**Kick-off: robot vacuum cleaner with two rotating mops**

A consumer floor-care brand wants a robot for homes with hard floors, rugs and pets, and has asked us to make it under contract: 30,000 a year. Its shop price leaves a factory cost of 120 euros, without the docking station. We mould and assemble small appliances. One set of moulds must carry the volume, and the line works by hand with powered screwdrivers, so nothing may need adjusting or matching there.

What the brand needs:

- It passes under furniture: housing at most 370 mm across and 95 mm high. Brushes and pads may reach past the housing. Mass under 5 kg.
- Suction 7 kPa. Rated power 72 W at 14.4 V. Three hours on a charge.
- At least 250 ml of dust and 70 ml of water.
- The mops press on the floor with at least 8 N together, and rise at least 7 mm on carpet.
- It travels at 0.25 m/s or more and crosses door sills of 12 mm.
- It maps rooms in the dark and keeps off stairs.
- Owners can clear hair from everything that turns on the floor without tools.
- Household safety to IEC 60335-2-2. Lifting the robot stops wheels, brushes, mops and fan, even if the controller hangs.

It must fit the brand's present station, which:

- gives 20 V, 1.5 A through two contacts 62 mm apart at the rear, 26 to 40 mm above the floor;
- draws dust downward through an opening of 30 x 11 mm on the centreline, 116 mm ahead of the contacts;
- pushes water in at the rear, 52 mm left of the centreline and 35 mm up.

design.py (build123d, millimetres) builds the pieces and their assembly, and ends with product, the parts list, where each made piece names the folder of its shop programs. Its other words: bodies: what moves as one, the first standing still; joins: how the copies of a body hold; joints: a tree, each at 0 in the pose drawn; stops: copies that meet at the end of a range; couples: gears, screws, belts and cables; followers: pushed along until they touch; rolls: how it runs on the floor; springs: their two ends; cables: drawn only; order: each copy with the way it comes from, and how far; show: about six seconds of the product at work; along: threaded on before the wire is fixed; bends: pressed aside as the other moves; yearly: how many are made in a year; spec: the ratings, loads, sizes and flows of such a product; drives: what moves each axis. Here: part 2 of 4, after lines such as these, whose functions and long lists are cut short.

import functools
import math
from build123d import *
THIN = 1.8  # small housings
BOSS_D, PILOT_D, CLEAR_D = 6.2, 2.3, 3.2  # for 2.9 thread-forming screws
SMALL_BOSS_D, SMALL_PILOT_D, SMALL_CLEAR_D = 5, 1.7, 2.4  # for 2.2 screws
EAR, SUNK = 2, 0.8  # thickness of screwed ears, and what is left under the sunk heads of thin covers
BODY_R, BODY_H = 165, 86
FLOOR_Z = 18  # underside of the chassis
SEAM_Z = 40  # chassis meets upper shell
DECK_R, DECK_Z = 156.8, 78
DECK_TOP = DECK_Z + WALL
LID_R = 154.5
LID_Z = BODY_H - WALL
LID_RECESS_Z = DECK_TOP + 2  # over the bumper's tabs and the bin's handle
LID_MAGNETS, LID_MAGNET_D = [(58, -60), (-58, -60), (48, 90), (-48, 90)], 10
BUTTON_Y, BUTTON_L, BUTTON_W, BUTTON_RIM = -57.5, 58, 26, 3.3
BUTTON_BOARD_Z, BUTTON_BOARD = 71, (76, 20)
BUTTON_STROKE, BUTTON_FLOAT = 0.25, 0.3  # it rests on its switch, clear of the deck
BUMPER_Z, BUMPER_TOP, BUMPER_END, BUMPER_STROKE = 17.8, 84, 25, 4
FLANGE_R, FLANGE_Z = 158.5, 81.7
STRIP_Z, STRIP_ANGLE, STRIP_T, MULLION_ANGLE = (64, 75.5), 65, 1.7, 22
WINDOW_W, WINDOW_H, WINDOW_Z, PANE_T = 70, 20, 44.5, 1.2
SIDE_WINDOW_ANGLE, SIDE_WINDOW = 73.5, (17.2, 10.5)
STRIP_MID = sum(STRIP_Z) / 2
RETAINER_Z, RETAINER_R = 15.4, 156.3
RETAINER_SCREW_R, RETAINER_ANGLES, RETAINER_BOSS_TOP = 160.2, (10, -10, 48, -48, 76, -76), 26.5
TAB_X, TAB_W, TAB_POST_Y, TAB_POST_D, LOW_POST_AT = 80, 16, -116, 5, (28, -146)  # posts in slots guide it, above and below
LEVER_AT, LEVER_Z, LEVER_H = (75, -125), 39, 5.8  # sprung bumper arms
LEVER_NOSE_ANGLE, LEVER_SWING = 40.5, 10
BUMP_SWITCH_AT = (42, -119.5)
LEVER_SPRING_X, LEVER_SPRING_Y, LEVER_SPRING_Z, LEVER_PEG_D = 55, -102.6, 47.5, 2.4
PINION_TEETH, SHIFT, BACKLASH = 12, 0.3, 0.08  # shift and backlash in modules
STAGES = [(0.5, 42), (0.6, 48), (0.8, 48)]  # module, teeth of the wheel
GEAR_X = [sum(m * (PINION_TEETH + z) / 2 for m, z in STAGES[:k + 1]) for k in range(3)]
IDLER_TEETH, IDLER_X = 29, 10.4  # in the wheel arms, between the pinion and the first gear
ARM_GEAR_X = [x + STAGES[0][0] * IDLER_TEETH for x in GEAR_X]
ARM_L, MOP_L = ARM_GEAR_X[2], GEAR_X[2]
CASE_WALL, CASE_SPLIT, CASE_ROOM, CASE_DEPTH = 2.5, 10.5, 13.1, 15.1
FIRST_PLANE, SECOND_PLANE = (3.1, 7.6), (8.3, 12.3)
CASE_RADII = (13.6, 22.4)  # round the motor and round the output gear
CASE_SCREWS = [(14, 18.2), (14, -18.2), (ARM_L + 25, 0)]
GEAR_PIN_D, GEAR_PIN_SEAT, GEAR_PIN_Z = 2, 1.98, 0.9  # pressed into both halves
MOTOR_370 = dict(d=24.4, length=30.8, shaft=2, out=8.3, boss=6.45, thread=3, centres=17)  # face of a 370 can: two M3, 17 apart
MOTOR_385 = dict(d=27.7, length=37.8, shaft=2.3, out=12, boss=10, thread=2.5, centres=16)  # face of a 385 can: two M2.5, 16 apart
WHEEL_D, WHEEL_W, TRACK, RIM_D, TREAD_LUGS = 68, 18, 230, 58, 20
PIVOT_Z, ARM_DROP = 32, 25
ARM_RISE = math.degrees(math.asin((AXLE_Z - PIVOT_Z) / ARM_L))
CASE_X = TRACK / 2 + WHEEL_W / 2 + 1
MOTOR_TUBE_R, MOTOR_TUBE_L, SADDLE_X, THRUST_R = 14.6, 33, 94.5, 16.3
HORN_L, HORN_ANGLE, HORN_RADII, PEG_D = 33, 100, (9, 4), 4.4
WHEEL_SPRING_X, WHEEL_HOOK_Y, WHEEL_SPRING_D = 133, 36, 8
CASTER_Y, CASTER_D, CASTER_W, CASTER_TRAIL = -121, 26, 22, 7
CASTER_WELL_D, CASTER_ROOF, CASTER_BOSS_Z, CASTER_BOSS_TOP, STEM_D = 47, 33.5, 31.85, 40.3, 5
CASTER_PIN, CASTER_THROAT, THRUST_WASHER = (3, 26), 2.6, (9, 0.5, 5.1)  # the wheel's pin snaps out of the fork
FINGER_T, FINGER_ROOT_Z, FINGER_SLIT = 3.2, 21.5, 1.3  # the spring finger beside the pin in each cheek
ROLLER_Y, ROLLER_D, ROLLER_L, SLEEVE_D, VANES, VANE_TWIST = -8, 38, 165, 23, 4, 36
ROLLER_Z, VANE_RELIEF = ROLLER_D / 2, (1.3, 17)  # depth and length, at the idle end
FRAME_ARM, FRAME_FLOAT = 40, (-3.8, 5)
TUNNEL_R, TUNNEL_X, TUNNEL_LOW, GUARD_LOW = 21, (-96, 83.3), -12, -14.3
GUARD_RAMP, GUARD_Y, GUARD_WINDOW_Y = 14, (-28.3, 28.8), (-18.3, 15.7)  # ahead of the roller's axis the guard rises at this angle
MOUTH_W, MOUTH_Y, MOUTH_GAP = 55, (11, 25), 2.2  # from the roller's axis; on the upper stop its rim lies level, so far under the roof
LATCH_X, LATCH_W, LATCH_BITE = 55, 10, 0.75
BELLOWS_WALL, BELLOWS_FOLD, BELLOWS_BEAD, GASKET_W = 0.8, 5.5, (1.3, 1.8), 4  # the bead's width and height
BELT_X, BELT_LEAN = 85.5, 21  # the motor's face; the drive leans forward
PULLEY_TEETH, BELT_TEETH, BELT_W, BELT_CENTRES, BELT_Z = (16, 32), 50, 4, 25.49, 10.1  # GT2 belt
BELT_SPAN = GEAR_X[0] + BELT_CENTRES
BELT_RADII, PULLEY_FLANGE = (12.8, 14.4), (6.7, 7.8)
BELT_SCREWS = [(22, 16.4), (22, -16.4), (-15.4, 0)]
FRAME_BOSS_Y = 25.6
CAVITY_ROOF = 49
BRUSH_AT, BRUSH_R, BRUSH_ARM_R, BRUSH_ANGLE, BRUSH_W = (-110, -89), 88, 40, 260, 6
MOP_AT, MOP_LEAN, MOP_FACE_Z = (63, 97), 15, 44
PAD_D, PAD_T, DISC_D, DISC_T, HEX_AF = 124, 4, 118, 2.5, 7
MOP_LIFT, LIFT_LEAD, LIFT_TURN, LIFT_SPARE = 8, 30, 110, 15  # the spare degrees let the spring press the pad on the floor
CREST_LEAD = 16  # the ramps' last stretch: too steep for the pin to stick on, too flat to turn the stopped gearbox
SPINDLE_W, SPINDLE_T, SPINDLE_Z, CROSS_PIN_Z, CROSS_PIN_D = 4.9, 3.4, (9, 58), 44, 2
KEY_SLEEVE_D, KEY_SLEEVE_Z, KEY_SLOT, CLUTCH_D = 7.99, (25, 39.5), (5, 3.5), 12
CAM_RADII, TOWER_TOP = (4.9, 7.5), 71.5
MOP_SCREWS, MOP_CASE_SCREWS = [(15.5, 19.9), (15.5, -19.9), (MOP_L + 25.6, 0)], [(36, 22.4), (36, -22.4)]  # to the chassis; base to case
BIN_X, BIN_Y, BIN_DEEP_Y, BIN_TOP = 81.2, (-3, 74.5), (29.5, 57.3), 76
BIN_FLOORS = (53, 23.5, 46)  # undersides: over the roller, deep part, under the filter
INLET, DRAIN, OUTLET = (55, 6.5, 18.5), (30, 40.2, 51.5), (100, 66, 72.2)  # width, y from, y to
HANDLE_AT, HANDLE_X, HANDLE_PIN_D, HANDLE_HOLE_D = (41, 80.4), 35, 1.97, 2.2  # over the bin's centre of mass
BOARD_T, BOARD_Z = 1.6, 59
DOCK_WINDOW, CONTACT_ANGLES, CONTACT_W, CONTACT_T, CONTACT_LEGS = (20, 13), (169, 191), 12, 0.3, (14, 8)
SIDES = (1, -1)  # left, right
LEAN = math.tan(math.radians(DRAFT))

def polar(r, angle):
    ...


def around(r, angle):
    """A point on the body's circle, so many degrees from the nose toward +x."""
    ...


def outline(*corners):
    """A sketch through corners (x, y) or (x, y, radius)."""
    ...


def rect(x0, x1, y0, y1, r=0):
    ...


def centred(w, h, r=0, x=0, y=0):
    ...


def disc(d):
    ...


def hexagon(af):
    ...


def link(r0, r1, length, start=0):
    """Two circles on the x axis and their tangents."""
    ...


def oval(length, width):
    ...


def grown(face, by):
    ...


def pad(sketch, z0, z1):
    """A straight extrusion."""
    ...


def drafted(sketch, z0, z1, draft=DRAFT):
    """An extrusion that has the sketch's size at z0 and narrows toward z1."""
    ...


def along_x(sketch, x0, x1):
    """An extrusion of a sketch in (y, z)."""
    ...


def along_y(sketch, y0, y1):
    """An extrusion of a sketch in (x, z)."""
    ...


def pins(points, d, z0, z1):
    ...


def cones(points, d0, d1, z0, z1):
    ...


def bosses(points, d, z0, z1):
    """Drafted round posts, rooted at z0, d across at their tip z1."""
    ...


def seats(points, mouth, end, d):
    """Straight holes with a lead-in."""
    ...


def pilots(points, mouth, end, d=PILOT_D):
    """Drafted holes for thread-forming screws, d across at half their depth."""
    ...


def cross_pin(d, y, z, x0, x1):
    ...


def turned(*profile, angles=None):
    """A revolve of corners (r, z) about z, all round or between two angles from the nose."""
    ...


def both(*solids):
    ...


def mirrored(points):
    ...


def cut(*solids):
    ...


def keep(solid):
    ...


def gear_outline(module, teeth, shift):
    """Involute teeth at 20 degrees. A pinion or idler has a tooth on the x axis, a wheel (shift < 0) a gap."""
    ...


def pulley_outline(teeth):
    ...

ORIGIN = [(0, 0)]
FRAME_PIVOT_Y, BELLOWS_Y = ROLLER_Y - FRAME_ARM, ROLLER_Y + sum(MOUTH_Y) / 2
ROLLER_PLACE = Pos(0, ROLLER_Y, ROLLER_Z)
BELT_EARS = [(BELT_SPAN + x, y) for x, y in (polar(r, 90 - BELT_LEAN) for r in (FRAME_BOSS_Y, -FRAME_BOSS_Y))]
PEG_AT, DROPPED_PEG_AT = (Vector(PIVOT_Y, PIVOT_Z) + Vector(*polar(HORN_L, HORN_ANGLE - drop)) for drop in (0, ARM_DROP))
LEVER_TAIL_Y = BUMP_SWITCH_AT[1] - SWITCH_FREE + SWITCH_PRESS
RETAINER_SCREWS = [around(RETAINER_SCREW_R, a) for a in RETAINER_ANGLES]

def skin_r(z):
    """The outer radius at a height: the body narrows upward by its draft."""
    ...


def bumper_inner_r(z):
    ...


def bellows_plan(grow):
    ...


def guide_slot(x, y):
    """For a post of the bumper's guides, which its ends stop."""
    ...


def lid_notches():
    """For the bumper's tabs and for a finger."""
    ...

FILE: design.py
@functools.cache
def make_lid():
    with BuildPart() as lid:
        add(turned((0, LID_Z), (LID_R - 2.6, LID_Z, 0.5), (LID_R - 2.5, DECK_TOP), (LID_R, DECK_TOP), (LID_R - 0.1, BODY_H, 2.2), (0, BODY_H)))
        add(pins(LID_MAGNETS, LID_MAGNET_D + 3.6, DECK_TOP, LID_Z))
        cut(*pins(LID_MAGNETS, LID_MAGNET_D + 0.1, DECK_TOP, DECK_TOP + 2),
            Pos(0, BUTTON_Y) * drafted(oval(BUTTON_L + 0.4, BUTTON_W + 0.4), LID_Z, BODY_H))
        cut(*lid_notches(), pad(centred(2 * HANDLE_X + 10, 52, 5, 0, HANDLE_AT[0]), LID_Z, LID_RECESS_Z))  # over the bin's handle
    return lid.part


def make_button_rim():
    with BuildPart() as rim:
        add([drafted(oval(BUTTON_L, BUTTON_W), DECK_TOP, BODY_H), drafted(oval(BUTTON_L - 4.1, BUTTON_W - 4.1), DECK_TOP, DECK_Z)])
        cut(drafted(oval(BUTTON_L - 2 * BUTTON_RIM + 0.2, BUTTON_W - 2 * BUTTON_RIM + 0.2), DECK_Z, BODY_H))
        chamfer(rim.edges().group_by(Axis.Z)[-1], 0.4)
    return rim.part


def make_button():
    length, width = BUTTON_L - 2 * BUTTON_RIM - 0.3, BUTTON_W - 2 * BUTTON_RIM - 0.3
    flange = DECK_Z - BUTTON_FLOAT
    with BuildPart() as button:
        add([drafted(oval(length, width), flange, BODY_H - 0.2), pad(oval(length + 4.5, width + 4.5), flange - 1.2, flange)])
        fillet(button.edges().group_by(Axis.Z)[-1], 0.6)
        cut(drafted(oval(length - 3, width - 3), flange - 1.2, BODY_H - 1.9))
        add(bosses(ORIGIN, 2.2, BODY_H - 1.9, BUTTON_BOARD_Z + BOARD_T + 5))  # presses the switch
    return button.part


# ---------------------------------------------------------------- bumper

def bumper_room():
    return turned((0, BUMPER_Z), (bumper_inner_r(BUMPER_Z), BUMPER_Z), (bumper_inner_r(FLANGE_Z), FLANGE_Z), (0, FLANGE_Z))


def skin_layer(z0, z1, depth, angles=(-85, 85), out=0):
    """The outermost part of the bumper's wall."""
    return turned((skin_r(z0) - depth, z0), (skin_r(z0) + out, z0), (skin_r(z1) + out, z1), (skin_r(z1) - depth, z1), angles=angles)


def groove(z0, z1, depth, angle):
    """A cut round the nose, whose sides open outward."""
    flare = 0.04 * (depth + 1)
    return turned((skin_r(z0) - depth, z0), (skin_r(z0) + 1, z0 - flare), (skin_r(z1) + 1, z1 + flare), (skin_r(z1) - depth, z1),
                  angles=(-angle, angle))


def camera_prism(inset):
    return along_y(centred(WINDOW_W - 2 * inset, WINDOW_H - 2 * inset, 4 - inset, 0, WINDOW_Z), -BODY_R - 2, -150)


def side_prism(inset):
    return along_x(centred(SIDE_WINDOW[0] - 2 * inset, SIDE_WINDOW[1] - 2 * inset, 2 - inset, around(BODY_R, SIDE_WINDOW_ANGLE)[1]), 145, BODY_R)


def side_layer(depth, out=0):
    r = skin_r(STRIP_MID)
    return turned((r - depth, -10), (r + out, -10), (r + out, 10), (r - depth, 10), angles=(60, 90))


@functools.cache
def make_bumper():
    low, high = STRIP_Z
    with BuildPart() as bumper:
        add(turned((FLANGE_R, BUMPER_Z), (skin_r(BUMPER_Z), BUMPER_Z), (skin_r(BUMPER_TOP), BUMPER_TOP, 3), (FLANGE_R + 0.5, BUMPER_TOP),
                   (FLANGE_R, BUMPER_TOP - 0.5), angles=(-105, 105)))
        cut(bumper_room())
        keep(drafted(rect(-200, 200, -200, BUMPER_END), BUMPER_Z, BUMPER_TOP + 1))
        # The dark strip's rebate, and the lidar's slot with its two posts
        post_x = around(BODY_R - 2, MULLION_ANGLE)[0]
        cut(groove(low, high, STRIP_T, STRIP_ANGLE),
            groove(low + 1.4, high - 1.4, 5, STRIP_ANGLE - 1) - both(Plane.XZ * drafted(centred(3.2, 30, 0, post_x, STRIP_MID), 145, 160)))
        # Camera window and side windows, each with a ledge for its pane
        cut(camera_prism(0) & skin_layer(20, 80, PANE_T, out=1), camera_prism(1.5),
            *both(Pos(0, 0, STRIP_MID) * (side_prism(0) & side_layer(PANE_T, 1)), Pos(0, 0, STRIP_MID) * side_prism(1.5)))
        # Two slotted tabs and a plain one lie on the deck; bosses of the retaining strip
        inner, outer, end = TAB_X - TAB_W / 2, TAB_X + TAB_W / 2, TAB_POST_Y + 7.5
        tab = outline((inner, -143), (outer, -133.7), (outer, end, 6), (inner, end, 6)) - guide_slot(TAB_X, TAB_POST_Y - BUMPER_STROKE / 2)
        add([*both(pad(tab, FLANGE_Z, LID_RECESS_Z - 0.25)),
             pad(rect(-TAB_W / 2, TAB_W / 2, -FLANGE_R - 2, -148, 1.5), FLANGE_Z, LID_RECESS_Z - 0.25)])
        add([Plane.XZ * drafted(rect(x - SMALL_BOSS_D / 2 - 0.2, x + SMALL_BOSS_D / 2 + 0.2, 10, RETAINER_BOSS_TOP), 16 - y, -y - SMALL_BOSS_D / 2)
             & bumper_room() for x, y in RETAINER_SCREWS])
        cut(*pilots(RETAINER_SCREWS, BUMPER_Z, RETAINER_BOSS_TOP - 2, SMALL_PILOT_D))
    return bumper.part


def make_retaining_strip():
    """Lies under the chassis's edge, widest at the nose; its two posts run in slots of the floor."""
    x, y = LOW_POST_AT
    with BuildPart() as strip:
        add(turned((RETAINER_R - 3, RETAINER_Z), (BODY_R - 2.2, RETAINER_Z, 2), (BODY_R, BUMPER_Z - 0.7), (BODY_R, BUMPER_Z),
                   (RETAINER_R - 3, BUMPER_Z), angles=(-105, 105)))
        keep(pad(rect(-200, 200, -200, BUMPER_END), 0, BUMPER_Z))
        cut(*pins([(0, 2)], 2 * RETAINER_R, RETAINER_Z, BUMPER_Z), pad(disc(2 * RETAINER_R) - rect(-200, 200, -200, -90), RETAINER_Z, BUMPER_Z))
        add(both(pad(outline((x - 5, y - 9), (x + 5, y - 9), (x + 5, y + 5, 4.5), (x - 5, y + 5, 4.5)), RETAINER_Z, BUMPER_Z),
                 *pins([LOW_POST_AT], TAB_POST_D, BUMPER_Z, BUMPER_Z + 3)))
        cut(*pins(RETAINER_SCREWS, 4.6, RETAINER_Z, BUMPER_Z - SUNK), *pins(RETAINER_SCREWS, SMALL_CLEAR_D, RETAINER_Z, BUMPER_Z),
            *pins(mirrored([LOW_POST_AT]), 2.4, RETAINER_Z, BUMPER_Z + 0.4))
    return strip.part


def make_dark_strip():
    low, high = STRIP_Z[0] + 0.1, STRIP_Z[1] - 0.1
    back = skin_r(low) - STRIP_T + 0.05
    end = around(BODY_R, STRIP_ANGLE - 0.05)
    with BuildPart() as strip:
        add(turned((back, low), (skin_r(low), low), (skin_r(high), high), (skin_r(high) - STRIP_T + 0.05, high), angles=(-70, 70)))
        keep(drafted(outline((0, 0), (-1.2 * end[0], 1.2 * end[1]), (-180, -200), (180, -200), (1.2 * end[0], 1.2 * end[1])), low, high))
    return strip.part


def make_camera_window():
    with BuildPart() as window:
        add(skin_layer(20, 80, PANE_T - 0.05))
        keep(camera_prism(0.1))
    return window.part


def make_side_window():
    with BuildPart() as window:
        add(side_layer(PANE_T - 0.05))
        keep(side_prism(0.1))
    return window.part


def make_dock_window():
    """Lets the station's infrared beacon in."""
    low = SEAM_Z - DOCK_WINDOW[1]
    with BuildPart() as window:
        add(skin_layer(low, SEAM_Z - 0.2, 2, (170, 190)))
        keep(drafted(centred(DOCK_WINDOW[0] - 0.1, 10, 0, 0, BODY_R), SEAM_Z, low))
    return window.part


LEVER_PEG_AT, LEVER_PEG_TOP = (LEVER_SPRING_X - LEVER_AT[0], LEVER_TAIL_Y - 1.5 - LEVER_AT[1]), LEVER_SPRING_Z + 2.5 - LEVER_Z


def under_hook():
    """The room of the spring's loop, under the hook on the bumper arm's peg."""
    x, y = LEVER_PEG_AT
    return drafted(rect(x - 1, x + 1, y - 4, y - 0.7), 0, LEVER_PEG_TOP - 1)


def make_bumper_arm(side=1):
    """Its nose pushes the bumper out while its tail holds the switch closed."""
    nose = Vector(*around(bumper_inner_r(LEVER_Z + 1) - 3.03, LEVER_NOSE_ANGLE)) - Vector(*LEVER_AT)
    tail_y = LEVER_TAIL_Y - LEVER_AT[1]
    with BuildPart() as arm:
        add(bosses(ORIGIN, 9, 0, LEVER_H))
        add([Rot(0, 0, math.degrees(math.atan2(nose.Y, nose.X))) * drafted(link(1.8, 1.4, nose.length), 0, LEVER_H),
             *cones([(nose.X, nose.Y)], 6, 5.8, 0, LEVER_H),
             drafted(rect(BUMP_SWITCH_AT[0] - 5 - LEVER_AT[0], 0, tail_y - 3, tail_y + 0.03, 1), 0, LEVER_H)])
        x, y = LEVER_PEG_AT
        add(pins([(x, y)], LEVER_PEG_D, LEVER_H, LEVER_PEG_TOP) + [pad(rect(x - 0.8, x + 0.8, y - 2.6, y), LEVER_PEG_TOP - 1, LEVER_PEG_TOP)])
        cut(under_hook(), *bosses(ORIGIN, 5.65, 0, LEVER_H), *bosses([(nose.X, nose.Y)], 2.6, 0, LEVER_H - 1.5))
        if side < 0:
            mirror(about=Plane.YZ, mode=Mode.REPLACE)
    return arm.part


# ---------------------------------------------------------------- gears of wheels, mops and roller

GEAR_PINS = [(x, 0) for x in GEAR_X[:2]]
ARM_PINS = [(x, 0) for x in (*ARM_GEAR_X[:2], IDLER_X)]
OUTPUT, MOP_OUTPUT = [(ARM_L, 0)], [(MOP_L, 0)]


def motor_holes(centres):
    return [(0, s * centres / 2) for s in SIDES]


def dish(inner_d, outer_d, z0, z1):
    """The ring cored out of a gear's face."""
    return turned((inner_d / 2, z0), (outer_d / 2, z0), (outer_d / 2, z1), (inner_d / 2, z1))


@functools.cache
def make_pinion(shaft=MOTOR_370["shaft"]):
    with BuildPart() as pinion:
        add(pad(gear_outline(STAGES[0][0], PINION_TEETH, SHIFT), FIRST_PLANE[0] - 0.3, FIRST_PLANE[1] + 0.2))
        cut(*seats(ORIGIN, FIRST_PLANE[0] - 0.3, FIRST_PLANE[1] + 0.2, shaft - 0.06))
    return pinion.part


@functools.cache
def make_idler_gear():
    with BuildPart() as gear:
        add([pad(gear_outline(STAGES[0][0], IDLER_TEETH, 0), FIRST_PLANE[0], FIRST_PLANE[0] + 3.8), *pins(ORIGIN, 5, CASE_WALL + 0.2, FIRST_PLANE[0]),
             *bosses(ORIGIN, 4.8, FIRST_PLANE[0] + 3.8, CASE_ROOM - 0.2)])
        cut(dish(5, 10.4, FIRST_PLANE[0], FIRST_PLANE[0] + 2), *seats(ORIGIN, CASE_ROOM - 0.2, 0, GEAR_PIN_D + 0.12))
    return gear.part


def first_wheel():
    add([pad(gear_outline(*STAGES[0], -SHIFT), FIRST_PLANE[0], FIRST_PLANE[0] + 3.8), *pins(ORIGIN, 5, CASE_WALL + 0.2, FIRST_PLANE[0])])
    cut(dish(5, 16, FIRST_PLANE[0], FIRST_PLANE[0] + 2))


@functools.cache
def make_first_gear():
    with BuildPart() as gear:
        first_wheel()
        add(pad(gear_outline(STAGES[1][0], PINION_TEETH, SHIFT), FIRST_PLANE[0] + 3.8, CASE_ROOM - 0.2))
        cut(*seats(ORIGIN, CASE_ROOM - 0.2, 0, GEAR_PIN_D + 0.12))
    return gear.part


@functools.cache
def make_second_gear():
    with BuildPart() as gear:
        add([pad(gear_outline(STAGES[2][0], PINION_TEETH, SHIFT), CASE_WALL + 0.2, SECOND_PLANE[0]),
             pad(gear_outline(*STAGES[1], -SHIFT), *SECOND_PLANE), *pins(ORIGIN, 5.5, SECOND_PLANE[1], CASE_ROOM - 0.2)])
        cut(dish(5.5, 23.5, SECOND_PLANE[0] + 1.8, SECOND_PLANE[1]), *seats(ORIGIN, CASE_ROOM - 0.2, 0, GEAR_PIN_D + 0.12))
    return gear.part


@functools.cache
def make_wheel_gear():
    with BuildPart() as gear:
        add([pad(gear_outline(*STAGES[2], -SHIFT), *FIRST_PLANE), *pins(ORIGIN, 10, CASE_WALL + 0.15, FIRST_PLANE[0])])
        cut(dish(10.2, 31.5, FIRST_PLANE[0] + 2.2, FIRST_PLANE[1]))
        add(bosses(ORIGIN, 10, FIRST_PLANE[1], CASE_ROOM - 1.7))
        cut(*seats(ORIGIN, CASE_WALL + 0.15, CASE_ROOM, 4.94))
    return gear.part


def case_outline(radii=CASE_RADII, length=ARM_L, inset=0):
    return link(radii[0] - inset, radii[1] - inset, length)


def motor_seat(motor):
    return pins(ORIGIN, motor["boss"] + 0.1, 0, CASE_WALL) + pins(motor_holes(motor["centres"]), motor["thread"] + 0.3, 0, CASE_WALL)


def lug_place(x, y):
    """At a screw, turned toward the line of the gears."""
    return Pos(x, y) * Rot(0, 0, math.degrees(math.atan2(-y, 0 if y else -x)))


def lugs(points, d, z0, z1):
    return [lug_place(x, y) * pad(link(d / 2, d / 2 + 1, 5), z0, z1) for x, y in points]


def case_lid(radii, length, ears, hole_d, gear_pins):
    """The shallow half of a gearbox: a pan with ears, which steadies the gear pins."""
    add(drafted(case_outline(radii, length, 0.1), CASE_SPLIT, CASE_DEPTH))
    add(lugs(ears, hole_d + 3.2, CASE_SPLIT, CASE_SPLIT + EAR) + pins(gear_pins, 5, CASE_DEPTH, CASE_DEPTH + 0.7))
    cut(pad(case_outline(radii, length, THIN), CASE_SPLIT, CASE_ROOM), *pins(ears, hole_d, CASE_SPLIT, CASE_DEPTH),
        *seats(gear_pins, CASE_ROOM, CASE_DEPTH - 0.1, GEAR_PIN_SEAT))


def case_tray(radii, length, screws, gear_pins, motor):
    """The deep half of a gearbox, which carries the motor and the gear pins."""
    add([drafted(case_outline(radii, length), 0, CASE_SPLIT), *bosses(screws, SMALL_BOSS_D + 0.6, 0, CASE_SPLIT)])
    add([lug_place(x, y) * drafted(rect(0, 5, -2, 2), 0, CASE_SPLIT) for x, y in screws])
    cut(drafted(case_outline(radii, length, THIN), CASE_SPLIT, CASE_WALL), *motor_seat(motor),
        *seats(gear_pins, CASE_WALL, GEAR_PIN_Z, GEAR_PIN_SEAT), *pilots(screws, CASE_SPLIT, 1.5, SMALL_PILOT_D))


# ---------------------------------------------------------------- wheel module

@functools.cache
def make_gear_case(side=1):
    """The swing arm. The motor's tube is its inner journal, with two thrust ribs; the horn takes the spring and works the drop switch."""
    turn = HORN_ANGLE - ARM_RISE
    peg = [polar(HORN_L, turn)]
    with BuildPart() as case:
        add([pad(disc(2 * MOTOR_TUBE_R), 0, CASE_WALL), Rot(0, 0, turn) * pad(link(*HORN_RADII, HORN_L), 0, CASE_WALL)])
        case_tray(CASE_RADII, ARM_L, CASE_SCREWS, ARM_PINS, MOTOR_370)
        add(turned((12.4, 0), (MOTOR_TUBE_R, 0), (MOTOR_TUBE_R - LEAN * MOTOR_TUBE_L, -MOTOR_TUBE_L), (12.4 + LEAN * MOTOR_TUBE_L, -MOTOR_TUBE_L)))
        add([Rot(0, 0, ARM_DROP / 2 + s * 90) * drafted(rect(MOTOR_TUBE_R - 1.5, THRUST_R, -1.5, 1.5), 0, SADDLE_X + 1.65 - CASE_X) for s in SIDES])
        add(bosses(peg, PEG_D - 0.1, CASE_WALL, 12.5) + bosses(peg, PEG_D - 0.1, 0, -13.5) + bosses(OUTPUT, 14.4, 0, -7.5))
        cut(*seats(OUTPUT, CASE_WALL, -7.5, 9.96))  # seat of a sintered bush 6 x 10 x 10
        if side < 0:
            mirror(about=Plane.XZ, mode=Mode.REPLACE)
    return case.part


@functools.cache
def make_gear_cover():
    with BuildPart() as cover:
        case_lid(CASE_RADII, ARM_L, CASE_SCREWS, SMALL_CLEAR_D, ARM_PINS)
        add(bosses(ORIGIN, 8, CASE_ROOM, CASE_SPLIT - 1.2) + pins(ORIGIN, 8, CASE_DEPTH, CASE_DEPTH + 0.9)
            + pins(OUTPUT, 9, CASE_ROOM - 1.5, CASE_ROOM))
        cut(*seats(ORIGIN, CASE_DEPTH + 0.9, CASE_SPLIT + 0.2, 3.96), *seats(OUTPUT, CASE_ROOM - 1.5, CASE_DEPTH, 5.15))
    return cover.part


AXLE_HEAD, AXLE_STEP, AXLE_END = -WHEEL_W + 0.5, CASE_WALL - 0.3, CASE_DEPTH - 0.2
AXLE_PROFILE = [(0, AXLE_HEAD - 1.8), (4.2, AXLE_HEAD - 1.8), (4.5, AXLE_HEAD - 1.5), (4.5, AXLE_HEAD), (2.98, AXLE_HEAD), (2.98, AXLE_STEP - 0.9),
                (2.5, AXLE_STEP), (2.5, AXLE_END - 0.4), (2.2, AXLE_END), (0, AXLE_END)]


def make_axle():
    """Knurled under the wheel and under the gear."""
    with BuildPart() as axle:
        add(turned(*AXLE_PROFILE))
    return axle.part


WHEEL_FACES = (-WHEEL_W - 1, -1)


@functools.cache
def make_wheel_hub():
    inner, outer = WHEEL_FACES
    rim, web = RIM_D / 2, AXLE_HEAD + 2.2
    with BuildPart() as hub:
        add(turned((3.25, -9.7), (2.95, -10), (2.95, AXLE_HEAD + 1.6), (3.3, AXLE_HEAD), (rim - 2.3, AXLE_HEAD), (rim - 2.2, inner),
                   (rim - 0.2, inner), (rim, (inner + outer) / 2), (rim - 0.2, outer), (rim - 2, outer),
                   (rim - 2.3, web), (5.7, web), (5.5, -7.8), (3.35, -7.8)))
        with PolarLocations(0, 8):
            add(drafted(rect(5, rim - 1.5, -0.75, 0.75), web, -9))
    return hub.part


@functools.cache
def make_tyre():
    """Two rows of lugs, half a pitch apart."""
    inner, outer = WHEEL_FACES
    rim, mid, sole = RIM_D / 2, (inner + outer) / 2, WHEEL_D / 2 - 2
    with BuildPart() as tyre:
        add(turned((rim - 0.2, inner), (sole - 0.2, inner), (sole, mid), (sole - 0.2, outer), (rim - 0.2, outer), (rim, mid)))
        lug = turned((sole - 1, 0), (WHEEL_D / 2, 0), (WHEEL_D / 2 - 0.3, WHEEL_W / 2, 1), (sole - 1, WHEEL_W / 2),
                     angles=(80, 100)) & drafted(rect(25, 40, -3.3, 3.3), 0, WHEEL_W / 2, 2)
        add([Pos(0, 0, mid) * Rot(0, 0, 180 / TREAD_LUGS * k) * Rot(180 * (k % 2), 0, 0) * lug for k in range(2 * TREAD_LUGS)])
    return tyre.part


def spring(outer, wire, length):
    with BuildPart() as coil:
        with BuildSketch():
            Circle(outer / 2)
            Circle(outer / 2 - wire, mode=Mode.SUBTRACT)
        extrude(amount=length)
    return coil.part


# outer diameter, wire, fitted length, at which the wheel's spring pulls 15 N
WHEEL_SPRING = (WHEEL_SPRING_D, 0.8, round(WHEEL_HOOK_Y - PEG_AT.X - PEG_D, 1))
LEVER_SPRING = (4, 0.45, round(LEVER_SPRING_Y - LEVER_TAIL_Y + 1.5 - LEVER_PEG_D, 1))
MOP_SPRING_Z = CROSS_PIN_Z + CROSS_PIN_D / 2 + 0.5
MOP_SPRING = (8.2, 0.6, TOWER_TOP - EAR - MOP_SPRING_Z)


def make_wheel_spring():
    return spring(*WHEEL_SPRING)


def make_bumper_spring():
    return spring(*LEVER_SPRING)


def make_mop_spring():
    return spring(*MOP_SPRING)


# ---------------------------------------------------------------- caster

FORK_SKIRT_Z, FORK_BOSS_Z, FORK_TOP = 16, 26.9, CASTER_BOSS_Z - THRUST_WASHER[1] - 0.05
STEM_GROOVE = (CASTER_BOSS_TOP + 0.25, CASTER_BOSS_TOP + 1)
STEM_PROFILE = [(0, FORK_BOSS_Z - 1), (3.1, FORK_BOSS_Z - 1), (3.4, FORK_BOSS_Z - 0.7), (3.4, FORK_BOSS_Z), (STEM_D / 2, FORK_BOSS_Z),
                (STEM_D / 2, CASTER_BOSS_TOP + 2.4), (STEM_D / 2 - 0.4, CASTER_BOSS_TOP + 2.8), (0, CASTER_BOSS_TOP + 2.8)]


def pin_seats():
    """Blind keyholes in the fork's cheeks, open downward: the wheel pulls out by hand, with its pin."""
    (d, length), axle, throat = CASTER_PIN, CASTER_D / 2, CASTER_THROAT / 2
    way_in = outline((-throat, 0), (-throat, -1.2), (-throat - 1, -5), (throat + 1, -5), (throat, -1.2), (throat, 0))
    return along_x(Pos(-CASTER_TRAIL, axle) * (disc(d) + way_in).face(), -length / 2 - 0.15, length / 2 + 0.15)


def finger_slits():
    """Two slits through each cheek free a finger that carries the keyhole's lip on the stem's side; the other lip takes the knocks."""
    (d, length), axle = CASTER_PIN, CASTER_D / 2
    face, half, foot = d / 2 - CASTER_TRAIL, FINGER_SLIT / 2, axle - 5
    top = half - LEAN * (FINGER_ROOT_Z - foot)
    slit = outline((-half, foot), (half, foot), (top, FINGER_ROOT_Z, 0.4), (-top, FINGER_ROOT_Z, 0.4))
    near, far = (along_x(Pos(y, 0) * slit, -length / 2 - 3, length / 2 + 3) for y in (face - half, face + FINGER_T + half))
    lips = pad(centred(length + 0.3, 2 * d, 0, 0, -CASTER_TRAIL), 0, axle)
    return near - lips, far


def make_caster_fork():
    r, cheek, axle = CASTER_WELL_D / 2 - 0.9, CASTER_W / 2 + 0.3, CASTER_D / 2
    with BuildPart() as fork:
        add(turned((r - THIN, FORK_SKIRT_Z), (r, FORK_SKIRT_Z), (r - 0.2, FORK_TOP, 2.5), (0, FORK_TOP),
                   (0, FORK_BOSS_Z), (4.7, FORK_BOSS_Z), (4.8, 29), (r - THIN - 0.2, 29, 1)))
        side = outline((-17.6, 30), (-17.4, FORK_SKIRT_Z), (-CASTER_TRAIL - 4, axle - 3.8, 4), (-CASTER_TRAIL + 4, axle - 3.8, 4), (8, FORK_SKIRT_Z),
                       (17.4, FORK_SKIRT_Z), (17.6, 30))
        add(both(along_x(side, cheek - 1, cheek + 4) & drafted(rect(cheek - 0.2, cheek + 3.1, -20, 20), 30, 5) & pad(disc(2 * r - 1), 5, 30)))
        cut(*seats(ORIGIN, FORK_BOSS_Z, FORK_TOP, STEM_D - 0.06), pin_seats(), *finger_slits())
    return fork.part


def make_caster_wheel():
    r, half = CASTER_D / 2, CASTER_W / 2
    with BuildPart() as wheel:
        with BuildSketch(Plane.XZ):
            with BuildLine():
                ThreePointArc((r - 2.5, -half), (r, 0), (r - 2.5, half))
                Polyline((r - 2.5, half), (r - 3.5, half), (r - 3.62, 1), (3.9, 1), (3.7, half), (1.7, half), (1.58, 0), (1.7, -half), (3.7, -half),
                         (3.9, -1),
                         (r - 3.62, -1), (r - 3.5, -half), (r - 2.5, -half))
            make_face()
        revolve(axis=Axis.Z)
    return wheel.part


def make_caster_stem():
    """Knurled into the fork, grooved for a DIN 6799 clip 4."""
    with BuildPart() as stem:
        add(turned(*STEM_PROFILE))
        cut(dish(4, 6, *STEM_GROOVE))
    return stem.part


# ---------------------------------------------------------------- roller module, about the roller's axis

def arch(r, flare):
    """The tunnel's section in (y, z); its legs spread by flare."""
    points = [(-r, 0), (-r - flare, TUNNEL_LOW), (r + flare, TUNNEL_LOW), (r, 0)]
    return Face(Wire([Edge.make_three_point_arc((r, 0), (0, r), (-r, 0)), *(Edge.make_line(a, b) for a, b in zip(points, points[1:]))]))


def two_way(sketch, z0, z1):
    """Drafted both ways from the parting at z = 0."""
    return drafted(sketch, 0, z0) + drafted(sketch, 0, z1)


def ramp_z(y, level=TUNNEL_LOW):
    """The height of the guard's upper face, or of its underside."""
    return level + max(-y, 0) * math.tan(math.radians(GUARD_RAMP))


def over_guard(level=TUNNEL_LOW):
    """All that lies above that face, in (y, z)."""
    return outline((60, level), (0, level), (-60, ramp_z(-60, level)), (-60, 60), (60, 60))


def sunk(share):
    """Takes what is drawn with the frame on its upper stop down by a share of the way to its working pose."""
    return Pos(0, FRAME_PIVOT_Y, ROLLER_Z) * Rot(-share * FRAME_FLOAT[1], 0, 0) * Pos(0, -FRAME_PIVOT_Y, -ROLLER_Z)


def bellows_level(share, z):
    """A section's place between the roof (share 0) and the mouth's rim (share 1)."""
    tilted = sunk(share) * Pos(0, BELLOWS_Y, CAVITY_ROOF - share * MOUTH_GAP + z)
    return Pos(0, BELLOWS_Y, tilted.position.Z) * Rot(-share * FRAME_FLOAT[1], 0, 0) * Pos(0, -BELLOWS_Y)


def over_mouth():
    return ROLLER_PLACE.inverse() * bellows_level(1, 0) * pad(bellows_plan(1), 0, 20)


def frame_holes():
    """For the belt case's spigot and screws."""
    return [cross_pin(19.2, 0, 0, 82, BELT_X), *[cross_pin(PILOT_D, s * FRAME_BOSS_Y, 0, BELT_X - 8.3, BELT_X) for s in SIDES]]

@functools.cache
def make_roller_frame():
    outer = TUNNEL_OUTER
    mouth = rect(-MOUTH_W / 2 - 0.3, MOUTH_W / 2 + 0.3, MOUTH_Y[0] - 0.3, MOUTH_Y[1] + 0.3, 3)
    with BuildPart() as frame:
        add(along_x((arch(outer, -0.15) & over_guard()).face(), TUNNEL_X[0] - 3, BELT_X))
        keep(two_way(rect(TUNNEL_X[0] - 2.2, 100, -40, 40), TUNNEL_LOW, 30))
        add(two_way(grown(mouth, THIN), TUNNEL_LOW, 30) - over_mouth())
        # Pivot arms with their stubs, bosses of the belt case, ledges for the guard's hooks and loops for its latches, and both stops
        arm = Pos(-FRAME_ARM, 0) * link(3.5, 3.5, FRAME_ARM - outer + 1)
        add(both(along_x(arm, 80, 85) & two_way(rect(80.9, 83.9, -50, 0), -5, 5), cross_pin(5, -FRAME_ARM, 0, 83, 87)))
        add([cross_pin(BOSS_D, s * FRAME_BOSS_Y, 0, BELT_X - 9.5, BELT_X) for s in SIDES])
        loop = rect(-LATCH_W / 2 - 3, LATCH_W / 2 + 3, outer - 1, LOOP_Y + 2.2, 1) - rect(-LATCH_W / 2 - 0.5, LATCH_W / 2 + 0.5, 0, LOOP_Y)
        add(both(pad(centred(LATCH_W + 2, 2.4, 0, LATCH_X, -outer), -1, 1), Pos(LATCH_X, 0) * pad(loop, -1.5, 1)))
        add(drafted(rect(-1.3, 1.3, -outer - 6, -outer + 1), 0, 4))
        up = math.radians(FRAME_FLOAT[1])
        add(drafted(rect(-62, -59.5, -4, 0), outer - 1, (CAVITY_ROOF - ROLLER_Z - FRAME_ARM * math.sin(up)) / math.cos(up)))
        cut(along_x(arch(TUNNEL_R, 0.15), -100, 90) & drafted(rect(*TUNNEL_X, -40, 40), TUNNEL_LOW, 30), drafted(mouth, TUNNEL_LOW, 30))
        cut(*frame_holes())
    return frame.part


CAP_X = (-90.5, -83.6)
TUNNEL_OUTER = TUNNEL_R + 2.2
LOOP_Y, CATCH_Z, LATCH_TOP, LATCH_TAB_Z = TUNNEL_OUTER + 7.2, 1.05, 15, -8
# In (y, z): the room under a front hook's barb, the room inside a rear latch, and the room under that latch's barb
HOOK_ROOM = [(-TUNNEL_OUTER - 1.5, GUARD_LOW), (0.8 - TUNNEL_OUTER, GUARD_LOW), (LATCH_BITE - 1.2 - TUNNEL_OUTER, CATCH_Z),
             (-TUNNEL_OUTER - 1.3, CATCH_Z)]
LATCH_ROOM = [(TUNNEL_OUTER + 1.75, GUARD_LOW), (TUNNEL_OUTER + 2.05, LATCH_TOP - 1.6), (LOOP_Y - 2.1, LATCH_TOP - 1.6),
              (LOOP_Y - 1.85, LATCH_TAB_Z), (LOOP_Y + 1, LATCH_TAB_Z), (LOOP_Y + 1.2, GUARD_LOW)]
BARB_ROOM = [(LOOP_Y - 0.25, GUARD_LOW), (LOOP_Y - 0.1, CATCH_Z), (LOOP_Y + LATCH_BITE, CATCH_Z), (LOOP_Y + LATCH_BITE + 1, GUARD_LOW)]


def latch_width(section, spare=0):
    return along_x(outline(*section), LATCH_X - 9, LATCH_X + 9) & drafted(centred(LATCH_W + spare, 80, 0, LATCH_X), GUARD_LOW, LATCH_TOP + 1)


@functools.cache
def make_roller_guard():
    """Its front half is a ramp, which begins above the bottom cover's underside and lifts the frame over sills."""
    low, outer, (front, rear) = GUARD_LOW, TUNNEL_OUTER, GUARD_Y
    side = outline((front, ramp_z(front)), (front, ramp_z(front, low) + 0.8), (front + 1, ramp_z(front + 1, low)), (0, low), (rear - 1.2, low),
                   (rear, low + 1.2), (rear, TUNNEL_LOW), (0, TUNNEL_LOW))
    with BuildPart() as guard:
        add(along_x(side, -110, 110) & pad(rect(TUNNEL_X[0] - 2.2, BELT_X - 0.3, front, rear, 3), low, 0))
        cut(pad(rect(-ROLLER_L / 2 - 0.5, ROLLER_L / 2 + 0.5, *GUARD_WINDOW_Y, 3), low, 0),
            pad(rect(-16.5, 16.5, -40, -outer - 0.9, 1), low, 0))  # round the frame's lower stop
        # Two square hooks in front; behind, two hairpin latches with square barbs, whose free legs are pinched to release them
        hook = [(-outer - 2.9, ramp_z(-outer) - 1), (-outer - 1, ramp_z(-outer) - 1), HOOK_ROOM[2], (HOOK_ROOM[2][0], 1.5), (-outer - 1.7, 4),
                (-outer - 2.6, 4)]
        latch = [(outer + 0.05, TUNNEL_LOW - 1), (outer + 0.4, LATCH_TOP, 2), (LOOP_Y - 0.5, LATCH_TOP, 2), (LOOP_Y - 0.3, 5), (LOOP_Y + LATCH_BITE, 1.6),
                 BARB_ROOM[2], (LOOP_Y + LATCH_BITE, LATCH_TAB_Z), (outer + 3, LATCH_TAB_Z), (outer + 3, TUNNEL_LOW - 1)]
        add(both(latch_width(hook), latch_width(latch)))
        cut(*both(*[latch_width(room, 0.6) for room in (HOOK_ROOM, LATCH_ROOM, BARB_ROOM)]))
        # Tongues that keep the roller's cap home
        add([drafted(rect(TUNNEL_X[0] + 0.3, CAP_X[0] - 0.05, y - 1, y + 1), ramp_z(y) - 1, ramp_z(y) + 7) for y in (19.8, 0, -19.8)])
    return guard.part


LIP_SECTION = [(16.2, GUARD_LOW), (21.5, GUARD_LOW), (21.5, GUARD_LOW - 1), (18.8, GUARD_LOW - 1.2), (16.4, 0.3 - ROLLER_Z), (15.4, 0.3 - ROLLER_Z)]


def make_guard_lip():
    with BuildPart() as lip:
        with BuildSketch(Plane.YZ):
            Polygon(*LIP_SECTION, align=None)
        extrude(amount=ROLLER_L / 2, both=True)
    return lip.part


CORE_ENDS = (-ROLLER_L / 2, ROLLER_L / 2 - 6.5)
CORE_R = (10, 10 - LEAN * (CORE_ENDS[1] - CORE_ENDS[0]))


@functools.cache
def make_roller_core():
    """Along z: a seat for a 688 bearing at the idle end, a hexagon socket at the other."""
    idle, driven = CORE_ENDS
    end = ROLLER_L / 2 - 0.2
    with BuildPart() as core:
        add(turned((8.3, idle), (CORE_R[0], idle), (CORE_R[1], driven), (6, driven), (5.9, end), (0, end), (0, driven - 1.5),
                   (CORE_R[1] - 3.6, driven - 1.5), (CORE_R[1] - 2.6, driven - 2.5),
                   (7.3, idle + 5), (7.98, idle + 5), (7.98, idle + 0.3)))
        cut(drafted(hexagon(HEX_AF + 0.15), end, driven + 1))
    return core.part


@functools.cache
def make_roller_vanes():
    """A silicone sleeve whose vanes form a V, which sweeps hair toward the mouth. They are lower where the side brush reaches under them."""
    idle, driven = CORE_ENDS[0] + 2, CORE_ENDS[1] - 2
    root, tip, edges = SLEEVE_D / 2, ROLLER_D / 2 - 0.02, []
    for k in range(VANES):
        a = 360 / VANES * (k + 0.5) - VANE_TWIST / 2
        points = [polar(root, a - 6), polar(tip, a - 1.8), polar(tip, a + 1.8), polar(root, a + 6)]
        edges += [Edge.make_line(p, q) for p, q in zip(points, points[1:])]
        edges.append(Edge.make_three_point_arc(points[3], polar(root, a + 180 / VANES), polar(root, a + 360 / VANES - 6)))
    section = Face(Wire(edges))
    with BuildPart() as vanes:
        add([Solid.extrude_linear_with_rotation(section, (0, 0, 0), (0, 0, end), math.copysign(VANE_TWIST, end)) for end in (idle, driven)])
        relief, end = tip - VANE_RELIEF[0], idle + VANE_RELIEF[1]
        cut(*cones(ORIGIN, 2 * CORE_R[0], 2 * CORE_R[1], *CORE_ENDS), turned((relief, idle - 1), (tip + 1, idle - 1), (tip + 1, end + 4), (relief, end)))
    return vanes.part


def make_roller_cap():
    """Fills the tunnel's idle end and carries the bearing's inner ring."""
    back, face = CAP_X
    plate = grown((arch(TUNNEL_R, 0) & over_guard()).face(), -0.12)
    with BuildPart() as cap:
        add([drafted(plate, back, face), *pins(ORIGIN, 8.02, face, CORE_ENDS[0] + 5)])
        cut(drafted(grown(plate, -1.6), back, face - THIN), *bosses(ORIGIN, 4.4, face - THIN, CORE_ENDS[0] + 3.4))
    return cap.part


def make_felt_washer():
    with BuildPart() as washer:
        with BuildSketch():
            Circle(8)
            Circle(4.1, mode=Mode.SUBTRACT)
        extrude(amount=1)
    return washer.part


BELT_OUT = [(BELT_SPAN, 0)]


@functools.cache
def make_belt_case():
    with BuildPart() as case:
        add([Pos(BELT_SPAN, 0) * Rot(0, 0, 90 - BELT_LEAN + turn) * pad(link(9, 3.6, FRAME_BOSS_Y), 0, CASE_WALL) for turn in (0, 180)])
        case_tray(BELT_RADII, BELT_SPAN, BELT_SCREWS, GEAR_PINS[:1], MOTOR_385)
        add(pins(BELT_OUT, 19, TUNNEL_X[1] - BELT_X, 4))
        # Seat of a 688 bearing, which the pulley shuts in
        cut(*seats(BELT_OUT, 4, -1, 15.96), *pins(BELT_OUT, 12, -3, 0), *pins(BELT_EARS, CLEAR_D, 0, CASE_WALL))
    return case.part


def make_belt_cover():
    with BuildPart() as cover:
        case_lid(BELT_RADII, BELT_SPAN, BELT_SCREWS, SMALL_CLEAR_D, GEAR_PINS[:1])
        add(bosses(BELT_OUT, 2.8, CASE_ROOM, CASE_ROOM - 5))  # steadies the pulley
    return cover.part


def make_belt_gear():
    with BuildPart() as gear:
        first_wheel()
        add(pad(pulley_outline(PULLEY_TEETH[0]), FIRST_PLANE[0] + 3.8, CASE_ROOM - 0.2))
        cut(*seats(ORIGIN, CASE_ROOM - 0.2, 0, GEAR_PIN_D + 0.12))
    return gear.part


def make_roller_pulley():
    nose, top = ROLLER_L / 2 - BELT_X, CASE_ROOM - 0.2
    with BuildPart() as pulley:
        add([drafted(hexagon(HEX_AF - 0.1), nose, nose - 4.6), *pins(ORIGIN, 8.02, nose, 4), *bosses(ORIGIN, 10.2, PULLEY_FLANGE[0], 4),
             *pins(ORIGIN, 22.6, *PULLEY_FLANGE),
             pad(pulley_outline(PULLEY_TEETH[1]), PULLEY_FLANGE[1], top)])
        cut(dish(7, 15.5, top - 3, top), *bosses(ORIGIN, 2.8, top, nose - 3))
    return pulley.part


def bellows_tube(*sections):
    """Through sections (share, height, growth of the plan)."""
    return Solid.make_loft([(bellows_level(share, z) * bellows_plan(grow)).outer_wire() for share, z, grow in sections], ruled=True)


def bellows_bore():
    return bellows_tube((1, -5, 0), (1, 0.9, 0), (0.5, 0, BELLOWS_FOLD), (0, -0.9, 0), (0, BELLOWS_BEAD[1] + 1, 0))


def make_bellows():
    """EPDM of 40 Shore A with one deep fold, bonded on the frame's mouth; its bead pushes into a groove in the roof, and pulls out for service."""
    wall, (bead, height) = BELLOWS_WALL, BELLOWS_BEAD
    crest = BELLOWS_FOLD + wall + 0.1
    with BuildPart() as bellows:
        add(bellows_tube((1, -1.5, wall), (1, 0.3, wall), (0.5, -0.55, crest), (0.5, 0.55, crest), (0, -0.5, bead), (0, height, bead)))
        cut(bellows_bore())
    return bellows.part


# ---------------------------------------------------------------- side brush

BRUSH_HUB_Z = (5, 14)
BRUSH_NECK_Z = (13.4, 15)  # the shaft's neck, all round, so that the hub snaps on in any of four positions
BRUSH_SLOPE = [(9, 9), (BRUSH_ARM_R, 2.6)]  # the arms' middle line in (r, z)
BRUSH_RING = (12.4, 6.8, 11.6)  # the rubber round the hub: radius, from, to


def brush_skirt():
    """The hub's outside, with three ribs that key the rubber."""
    (low, top), crown = BRUSH_HUB_Z, BRUSH_SLOPE[0][1]
    ribs = [Rot(0, 0, 60 + 120 * k) * Pos(0, 0, crown) * two_way(rect(9.3, 11.2, -1, 1), -1.2, 1.6) for k in range(3)]
    return turned((0, low), (9.6, low, 2), (10.5, crown), (10.3, top), (0, top)) + ribs


@functools.cache
def make_brush_hub():
    """Two fingers beside its square socket snap into the shaft's neck; a pull by hand frees them."""
    (low, top), catch = BRUSH_HUB_Z, BRUSH_NECK_Z[0]
    with BuildPart() as hub:
        add(brush_skirt())
        cut(turned((5.2, low + 2.2), (8.5, low + 2.2), (8.6, top), (5.05, top)))
        add(cones(ORIGIN, 10.1, 10, top, top + 2))
        # The socket is open below, for the core under the barbs
        round_finger = outline((2.3, -2.9), (5.5, -2.9), (5.5, 2.9), (2.3, 2.9), (2.3, 1.7), (3.9, 1.7), (3.9, -1.7), (2.3, -1.7))
        cut(drafted(centred(5.26, 5.26), low, top + 2), *both(drafted(round_finger, top + 2, low + 2.2)))
        barb = outline((2.8, catch - 0.25), (2.1, catch + 0.45), (2.1, catch + 0.75), (2.8, catch + 1.95))
        add(both(along_y(barb, -1.5, 1.5)))
    return hub.part


def make_brush_arms():
    """Soft rubber, moulded over the hub and the roots of the tufts: the arms fold back at a wall and ride up a sill."""
    (r0, z0), (r1, z1) = BRUSH_SLOPE
    r, low, top = BRUSH_RING
    with BuildPart() as arms:
        add(turned((0, low), (r - 0.1, low), (r, z0), (r - 0.1, top), (0, top)))
        arm = along_y(outline((r0, z0 - 1.4), (r1, z1 - 1.4), (r1, z1 + 1.4), (r0, z0 + 1.4)), -BRUSH_W / 2 - 0.5, BRUSH_W / 2 + 0.5)
        with PolarLocations(0, 3):
            add(arm - make_bristles())
        cut(brush_skirt())
    return arms.part


@functools.cache
def make_bristles():
    """A flat tuft of nylon, bent by the floor."""
    (r0, z0), (r1, z1) = BRUSH_SLOPE
    line = lambda r: z0 + (z1 - z0) * (r - r0) / (r1 - r0)
    start, knee = r1 - 7, r1 + 10.4
    with BuildPart() as tuft:
        add(along_y(outline((start, line(start) - 0.4), (knee, 0.05, 20), (BRUSH_R, 0.05), (BRUSH_R, 0.85), (knee, 0.85, 20),
                            (start, line(start) + 0.4)), -4, 4))
        keep(pad(outline((start, -2.3), (r1, -2.3), (BRUSH_R, -BRUSH_W / 2 - 0.3, 2), (BRUSH_R, BRUSH_W / 2 + 0.3, 2), (r1, 2.3),
                         (start, 2.3)), 0, 10))
    return tuft.part


# ---------------------------------------------------------------- mop drives

CLUTCH_Z = (MOP_FACE_Z - FIRST_PLANE[1] - 8.5, MOP_FACE_Z - FIRST_PLANE[1] - 0.5)
SEAL_Z, MOP_HUB_Z = CLUTCH_Z[0] - 3, CLUTCH_Z[1] + 0.15


@functools.cache
def make_mop_case():
    """The gear pins slip into their seats here; they are pressed into the base."""
    tower, seat = MOP_FACE_Z - TOWER_TOP, MOP_SPRING[0] / 2 + 0.15
    with BuildPart() as case:
        add([drafted(case_outline(length=MOP_L), CASE_SPLIT, 0), *lugs(MOP_SCREWS, CLEAR_D + 3.2, CASE_SPLIT - EAR, CASE_SPLIT),
             *bosses(MOP_OUTPUT, 18.6, 0, tower), *bosses(MOP_CASE_SCREWS, SMALL_BOSS_D + 0.4, CASE_SPLIT, 1.5)])
        add([lug_place(x, y) * drafted(rect(0, 5, -1.5, 1.5), CASE_SPLIT, 2) for x, y in MOP_CASE_SCREWS])
        cut(drafted(case_outline(length=MOP_L, inset=THIN), CASE_SPLIT, CASE_WALL), *motor_seat(MOTOR_370),
            *seats(GEAR_PINS, CASE_WALL, GEAR_PIN_Z, GEAR_PIN_D + 0.05), *pilots(MOP_CASE_SCREWS, CASE_SPLIT, 3, SMALL_PILOT_D),
            *pins(MOP_SCREWS, CLEAR_D, 0, CASE_SPLIT), *bosses(MOP_OUTPUT, 2 * CAM_RADII[1] - 0.2, CASE_WALL, tower + EAR),
            *pins(MOP_OUTPUT, 4, tower, tower + EAR))
        # A funnel leads the spring into its seat
        add(Pos(MOP_L, 0) * turned((seat, tower + EAR), (7.5, tower + EAR), (7.5, tower + EAR + 4), (seat + 0.05, tower + EAR + 1.2)))
    return case.part


@functools.cache
def make_mop_base():
    top, lip = MOP_FACE_Z - CLUTCH_Z[1], MOP_FACE_Z - SEAL_Z
    with BuildPart() as base:
        add(lugs(MOP_CASE_SCREWS, SMALL_CLEAR_D + 3.2, CASE_SPLIT, CASE_SPLIT + EAR))
        case_lid(CASE_RADII, MOP_L, MOP_SCREWS, CLEAR_D, GEAR_PINS)
        add(bosses(MOP_OUTPUT, CLUTCH_D + 4.4, CASE_ROOM, top) + bosses(MOP_OUTPUT, CLUTCH_D + 4.4, CASE_DEPTH, lip + 1))
        # Seats of the roller clutch and the shaft seal, over a lip that carries the key sleeve
        cut(*cones(MOP_OUTPUT, CLUTCH_D + 0.4, CLUTCH_D - 0.04, top, top + 1.6), *pins(MOP_OUTPUT, CLUTCH_D - 0.04, top, lip - 3),
            *cones(MOP_OUTPUT, CLUTCH_D - 0.2, CLUTCH_D - 0.35, lip - 3, lip), *pins(MOP_OUTPUT, 6.4, lip, lip + 1),
            *pins(MOP_CASE_SCREWS, SMALL_CLEAR_D, CASE_SPLIT, CASE_DEPTH))
    return base.part


@functools.cache
def make_mop_gear(side=1):
    """Forward, the two lugs drive the spindle's cross pin; in reverse the ramps lift it, and the stopped gearbox keeps it up."""
    low, top = MOP_FACE_Z - FIRST_PLANE[1], MOP_FACE_Z - FIRST_PLANE[0]
    inner, outer = CAM_RADII
    reach = CROSS_PIN_D / 2 + 0.03
    crown, first, last = CROSS_PIN_Z + MOP_LIFT + 2, -LIFT_SPARE - 17, LIFT_TURN + 17

    def sweep(lead, angle, lift, start):
        """The room over a helix on which the pin has that lift at that angle."""
        floor = CROSS_PIN_Z + lift - reach * math.hypot(1, lead / (2 * math.pi * inner))
        rails = [Plane(origin=(0, 0, 0), x_dir=(*polar(1, a), 0), z_dir=(*polar(1, a - 90), 0))
                 * rect(inner - lead / 25, outer + lead / 25, floor + lead * (a - angle) / 360, crown + lead / 25)
                 for a in (start + (last + lead / 10 - start) * k / 12 for k in range(13))]
        return Solid.make_loft([rail.outer_wire() for rail in rails])

    with BuildPart() as gear:
        add([pad(gear_outline(*STAGES[2], -SHIFT), low, top), *pins(ORIGIN, CLUTCH_D + 1, MOP_HUB_Z, low)])
        cut(dish(CLUTCH_D + 1, 31.5, low, low + 2.3))
        add(turned((inner - 0.1, top), (outer, top), (outer - 0.2, crown), (inner + 0.1, crown)))
        # Each slot: the room that the pin sweeps up the ramp and over its crest, open upward
        ends = [Rot(0, 0, turn) * drafted(rect(0, 12, s * (reach + LEAN * (z - top)), s * 5), top, crown + 3)
                for turn, s, z in ((-LIFT_SPARE, -1, top - 1.8), (LIFT_TURN, 1, top - 11))]
        slot = sweep(LIFT_LEAD, 0, 0, first) + sweep(CREST_LEAD, LIFT_TURN, MOP_LIFT, LIFT_TURN / 2) - ends - pins(ORIGIN, 30, low, top + 0.3)
        cut(Rot(0, 0, 90) * slot, Rot(0, 0, 270) * slot, *seats(ORIGIN, MOP_HUB_Z, KEY_SLEEVE_Z[1] + 0.1, KEY_SLEEVE_D + 0.15),
            *pins(ORIGIN, 6.4, low, top))
        if side < 0:
            mirror(about=Plane.YZ, mode=Mode.REPLACE)
    return gear.part


KEY_SLEEVE_CHAMFER, KEY_PILOT_D = 0.3, 4  # what is left of the broach's pilot hole holds the grease


def make_key_sleeve():
    """Turns with the spindle, which slides in its greased slot; the roller clutch locks it in reverse."""
    with BuildPart() as sleeve:
        add(pins(ORIGIN, KEY_SLEEVE_D, *KEY_SLEEVE_Z))
        chamfer(sleeve.edges().filter_by(GeomType.CIRCLE), KEY_SLEEVE_CHAMFER)
        cut(pad(centred(*KEY_SLOT), *KEY_SLEEVE_Z), *pins(ORIGIN, KEY_PILOT_D, *KEY_SLEEVE_Z))
    return sleeve.part


SOCKET_DEPTH, SPINDLE_HEAD_Z, SPINDLE_R = 5, SPINDLE_Z[0] + 6.5, 3
SPINDLE_PROFILE = [(0, SPINDLE_Z[0]), (5.3, SPINDLE_Z[0]), (5.6, SPINDLE_Z[0] + 0.3), (5.6, SPINDLE_HEAD_Z - 0.3), (5.3, SPINDLE_HEAD_Z),
                   (SPINDLE_R, SPINDLE_HEAD_Z),
                   (SPINDLE_R, SPINDLE_Z[1] - 0.7), (SPINDLE_R - 0.7, SPINDLE_Z[1]), (0, SPINDLE_Z[1])]


def make_mop_spindle():
    """A flat shank, which slides while it carries the ramps' torque, with a socket for the disc in its head."""
    with BuildPart() as spindle:
        add(turned(*SPINDLE_PROFILE))
        cut(pad(disc(12) - centred(SPINDLE_W, SPINDLE_T), SPINDLE_HEAD_Z, SPINDLE_Z[1]),
            pad(hexagon(HEX_AF), SPINDLE_Z[0], SPINDLE_Z[0] + SOCKET_DEPTH), along_y(Pos(0, CROSS_PIN_Z) * disc(CROSS_PIN_D), -4, 4))
    return spindle.part


@functools.cache
def make_mop_disc():
    """Water drips through its windows onto the pad."""
    top, seat, tip = PAD_T + DISC_T, SPINDLE_Z[0] - 0.1, SPINDLE_Z[0] + SOCKET_DEPTH
    with BuildPart() as mop:
        add(turned((0, seat - 1.2), (1.8, seat - 1.2), (4, top - 1.8), (14, PAD_T), (14.1, 1.5), (16, 1.5), (16.1, PAD_T), (DISC_D / 2, PAD_T),
                   (DISC_D / 2, top + 0.5), (DISC_D / 2 - 2, top + 0.5), (DISC_D / 2 - 2.5, top), (8, top), (5.6, seat), (0, seat)))
        add(drafted(hexagon(HEX_AF - 0.1), seat, tip - 0.05))
        cut(*pins(ORIGIN, 4.05, tip - 2, tip), *bosses(ORIGIN, 2.8, seat - 1.2, tip - 3.2))
        cut(*[turned((27, PAD_T), (48, PAD_T), (48, top), (27, top), angles=(60 * k - 21, 60 * k + 21)) for k in range(6)])
    return mop.part


PAD_HOLE_D = 31.6


def make_mop_pad():
    with BuildPart() as cloth:
        with BuildSketch():
            Circle(PAD_D / 2)
            Circle(PAD_HOLE_D / 2, mode=Mode.SUBTRACT)
        extrude(amount=PAD_T)
    return cloth.part


# ---------------------------------------------------------------- bin and filter

BIN_LID_TOP = BIN_TOP + THIN
FILTER_Z = BIN_FLOORS[2] + THIN
STUD_D = 3.2
EMPTYING_FLAP_Z, EMPTYING_FLAP_T, FLAP_SEAT_FALL = BIN_FLOORS[1] - 1, 1.5, 1  # the flap is drawn flat, into its curved seat
FLAP_SEAT_Z = EMPTYING_FLAP_Z + EMPTYING_FLAP_T


def port(size, grow=0):
    w, y0, y1 = size
    return rect(-w / 2 - grow, w / 2 + grow, y0 - grow, y1 + grow, 2 + grow)


def flap_studs(size):
    return [(s * (size[0] / 2 - 6), size[1] - 3) for s in SIDES]


def bin_plan(inset=0):
    return rect(-BIN_X + inset, BIN_X - inset, BIN_Y[0] + inset, BIN_Y[1] - inset, 4.6 - inset)


def bin_body(wall):
    """A stepped tub: shallow over the roller, deep behind it, shallow under the filter."""
    front, deep, rear = (z + wall for z in BIN_FLOORS)
    y0, y1 = BIN_DEEP_Y[0] + wall, BIN_DEEP_Y[1] - wall
    side = outline((-10, 80), (-10, front), (y0, front, 0.6 + wall), (y0 + 0.4, deep, 3 - wall), (y1 - 0.4, deep, 3 - wall), (y1, rear, 0.6 + wall),
                   (80, rear), (80, 80))
    return drafted(bin_plan(wall), BIN_TOP, deep - 1) & along_x(side, -90, 90)


def under_flap_seat():
    """The emptying flap's seat, in (y, z): level at the studs, then curved down, so that it bends the flap and the flap stays shut."""
    y0, y1 = BIN_DEEP_Y
    points = [(y1, FLAP_SEAT_Z - FLAP_SEAT_FALL), (y1, FLOOR_Z), (y0, FLOOR_Z), (y0, FLAP_SEAT_Z), (DRAIN[1], FLAP_SEAT_Z)]
    return Face(Wire([Edge.make_tangent_arc(points[-1], (1, 0), points[0]), *(Edge.make_line(a, b) for a, b in zip(points, points[1:]))]))
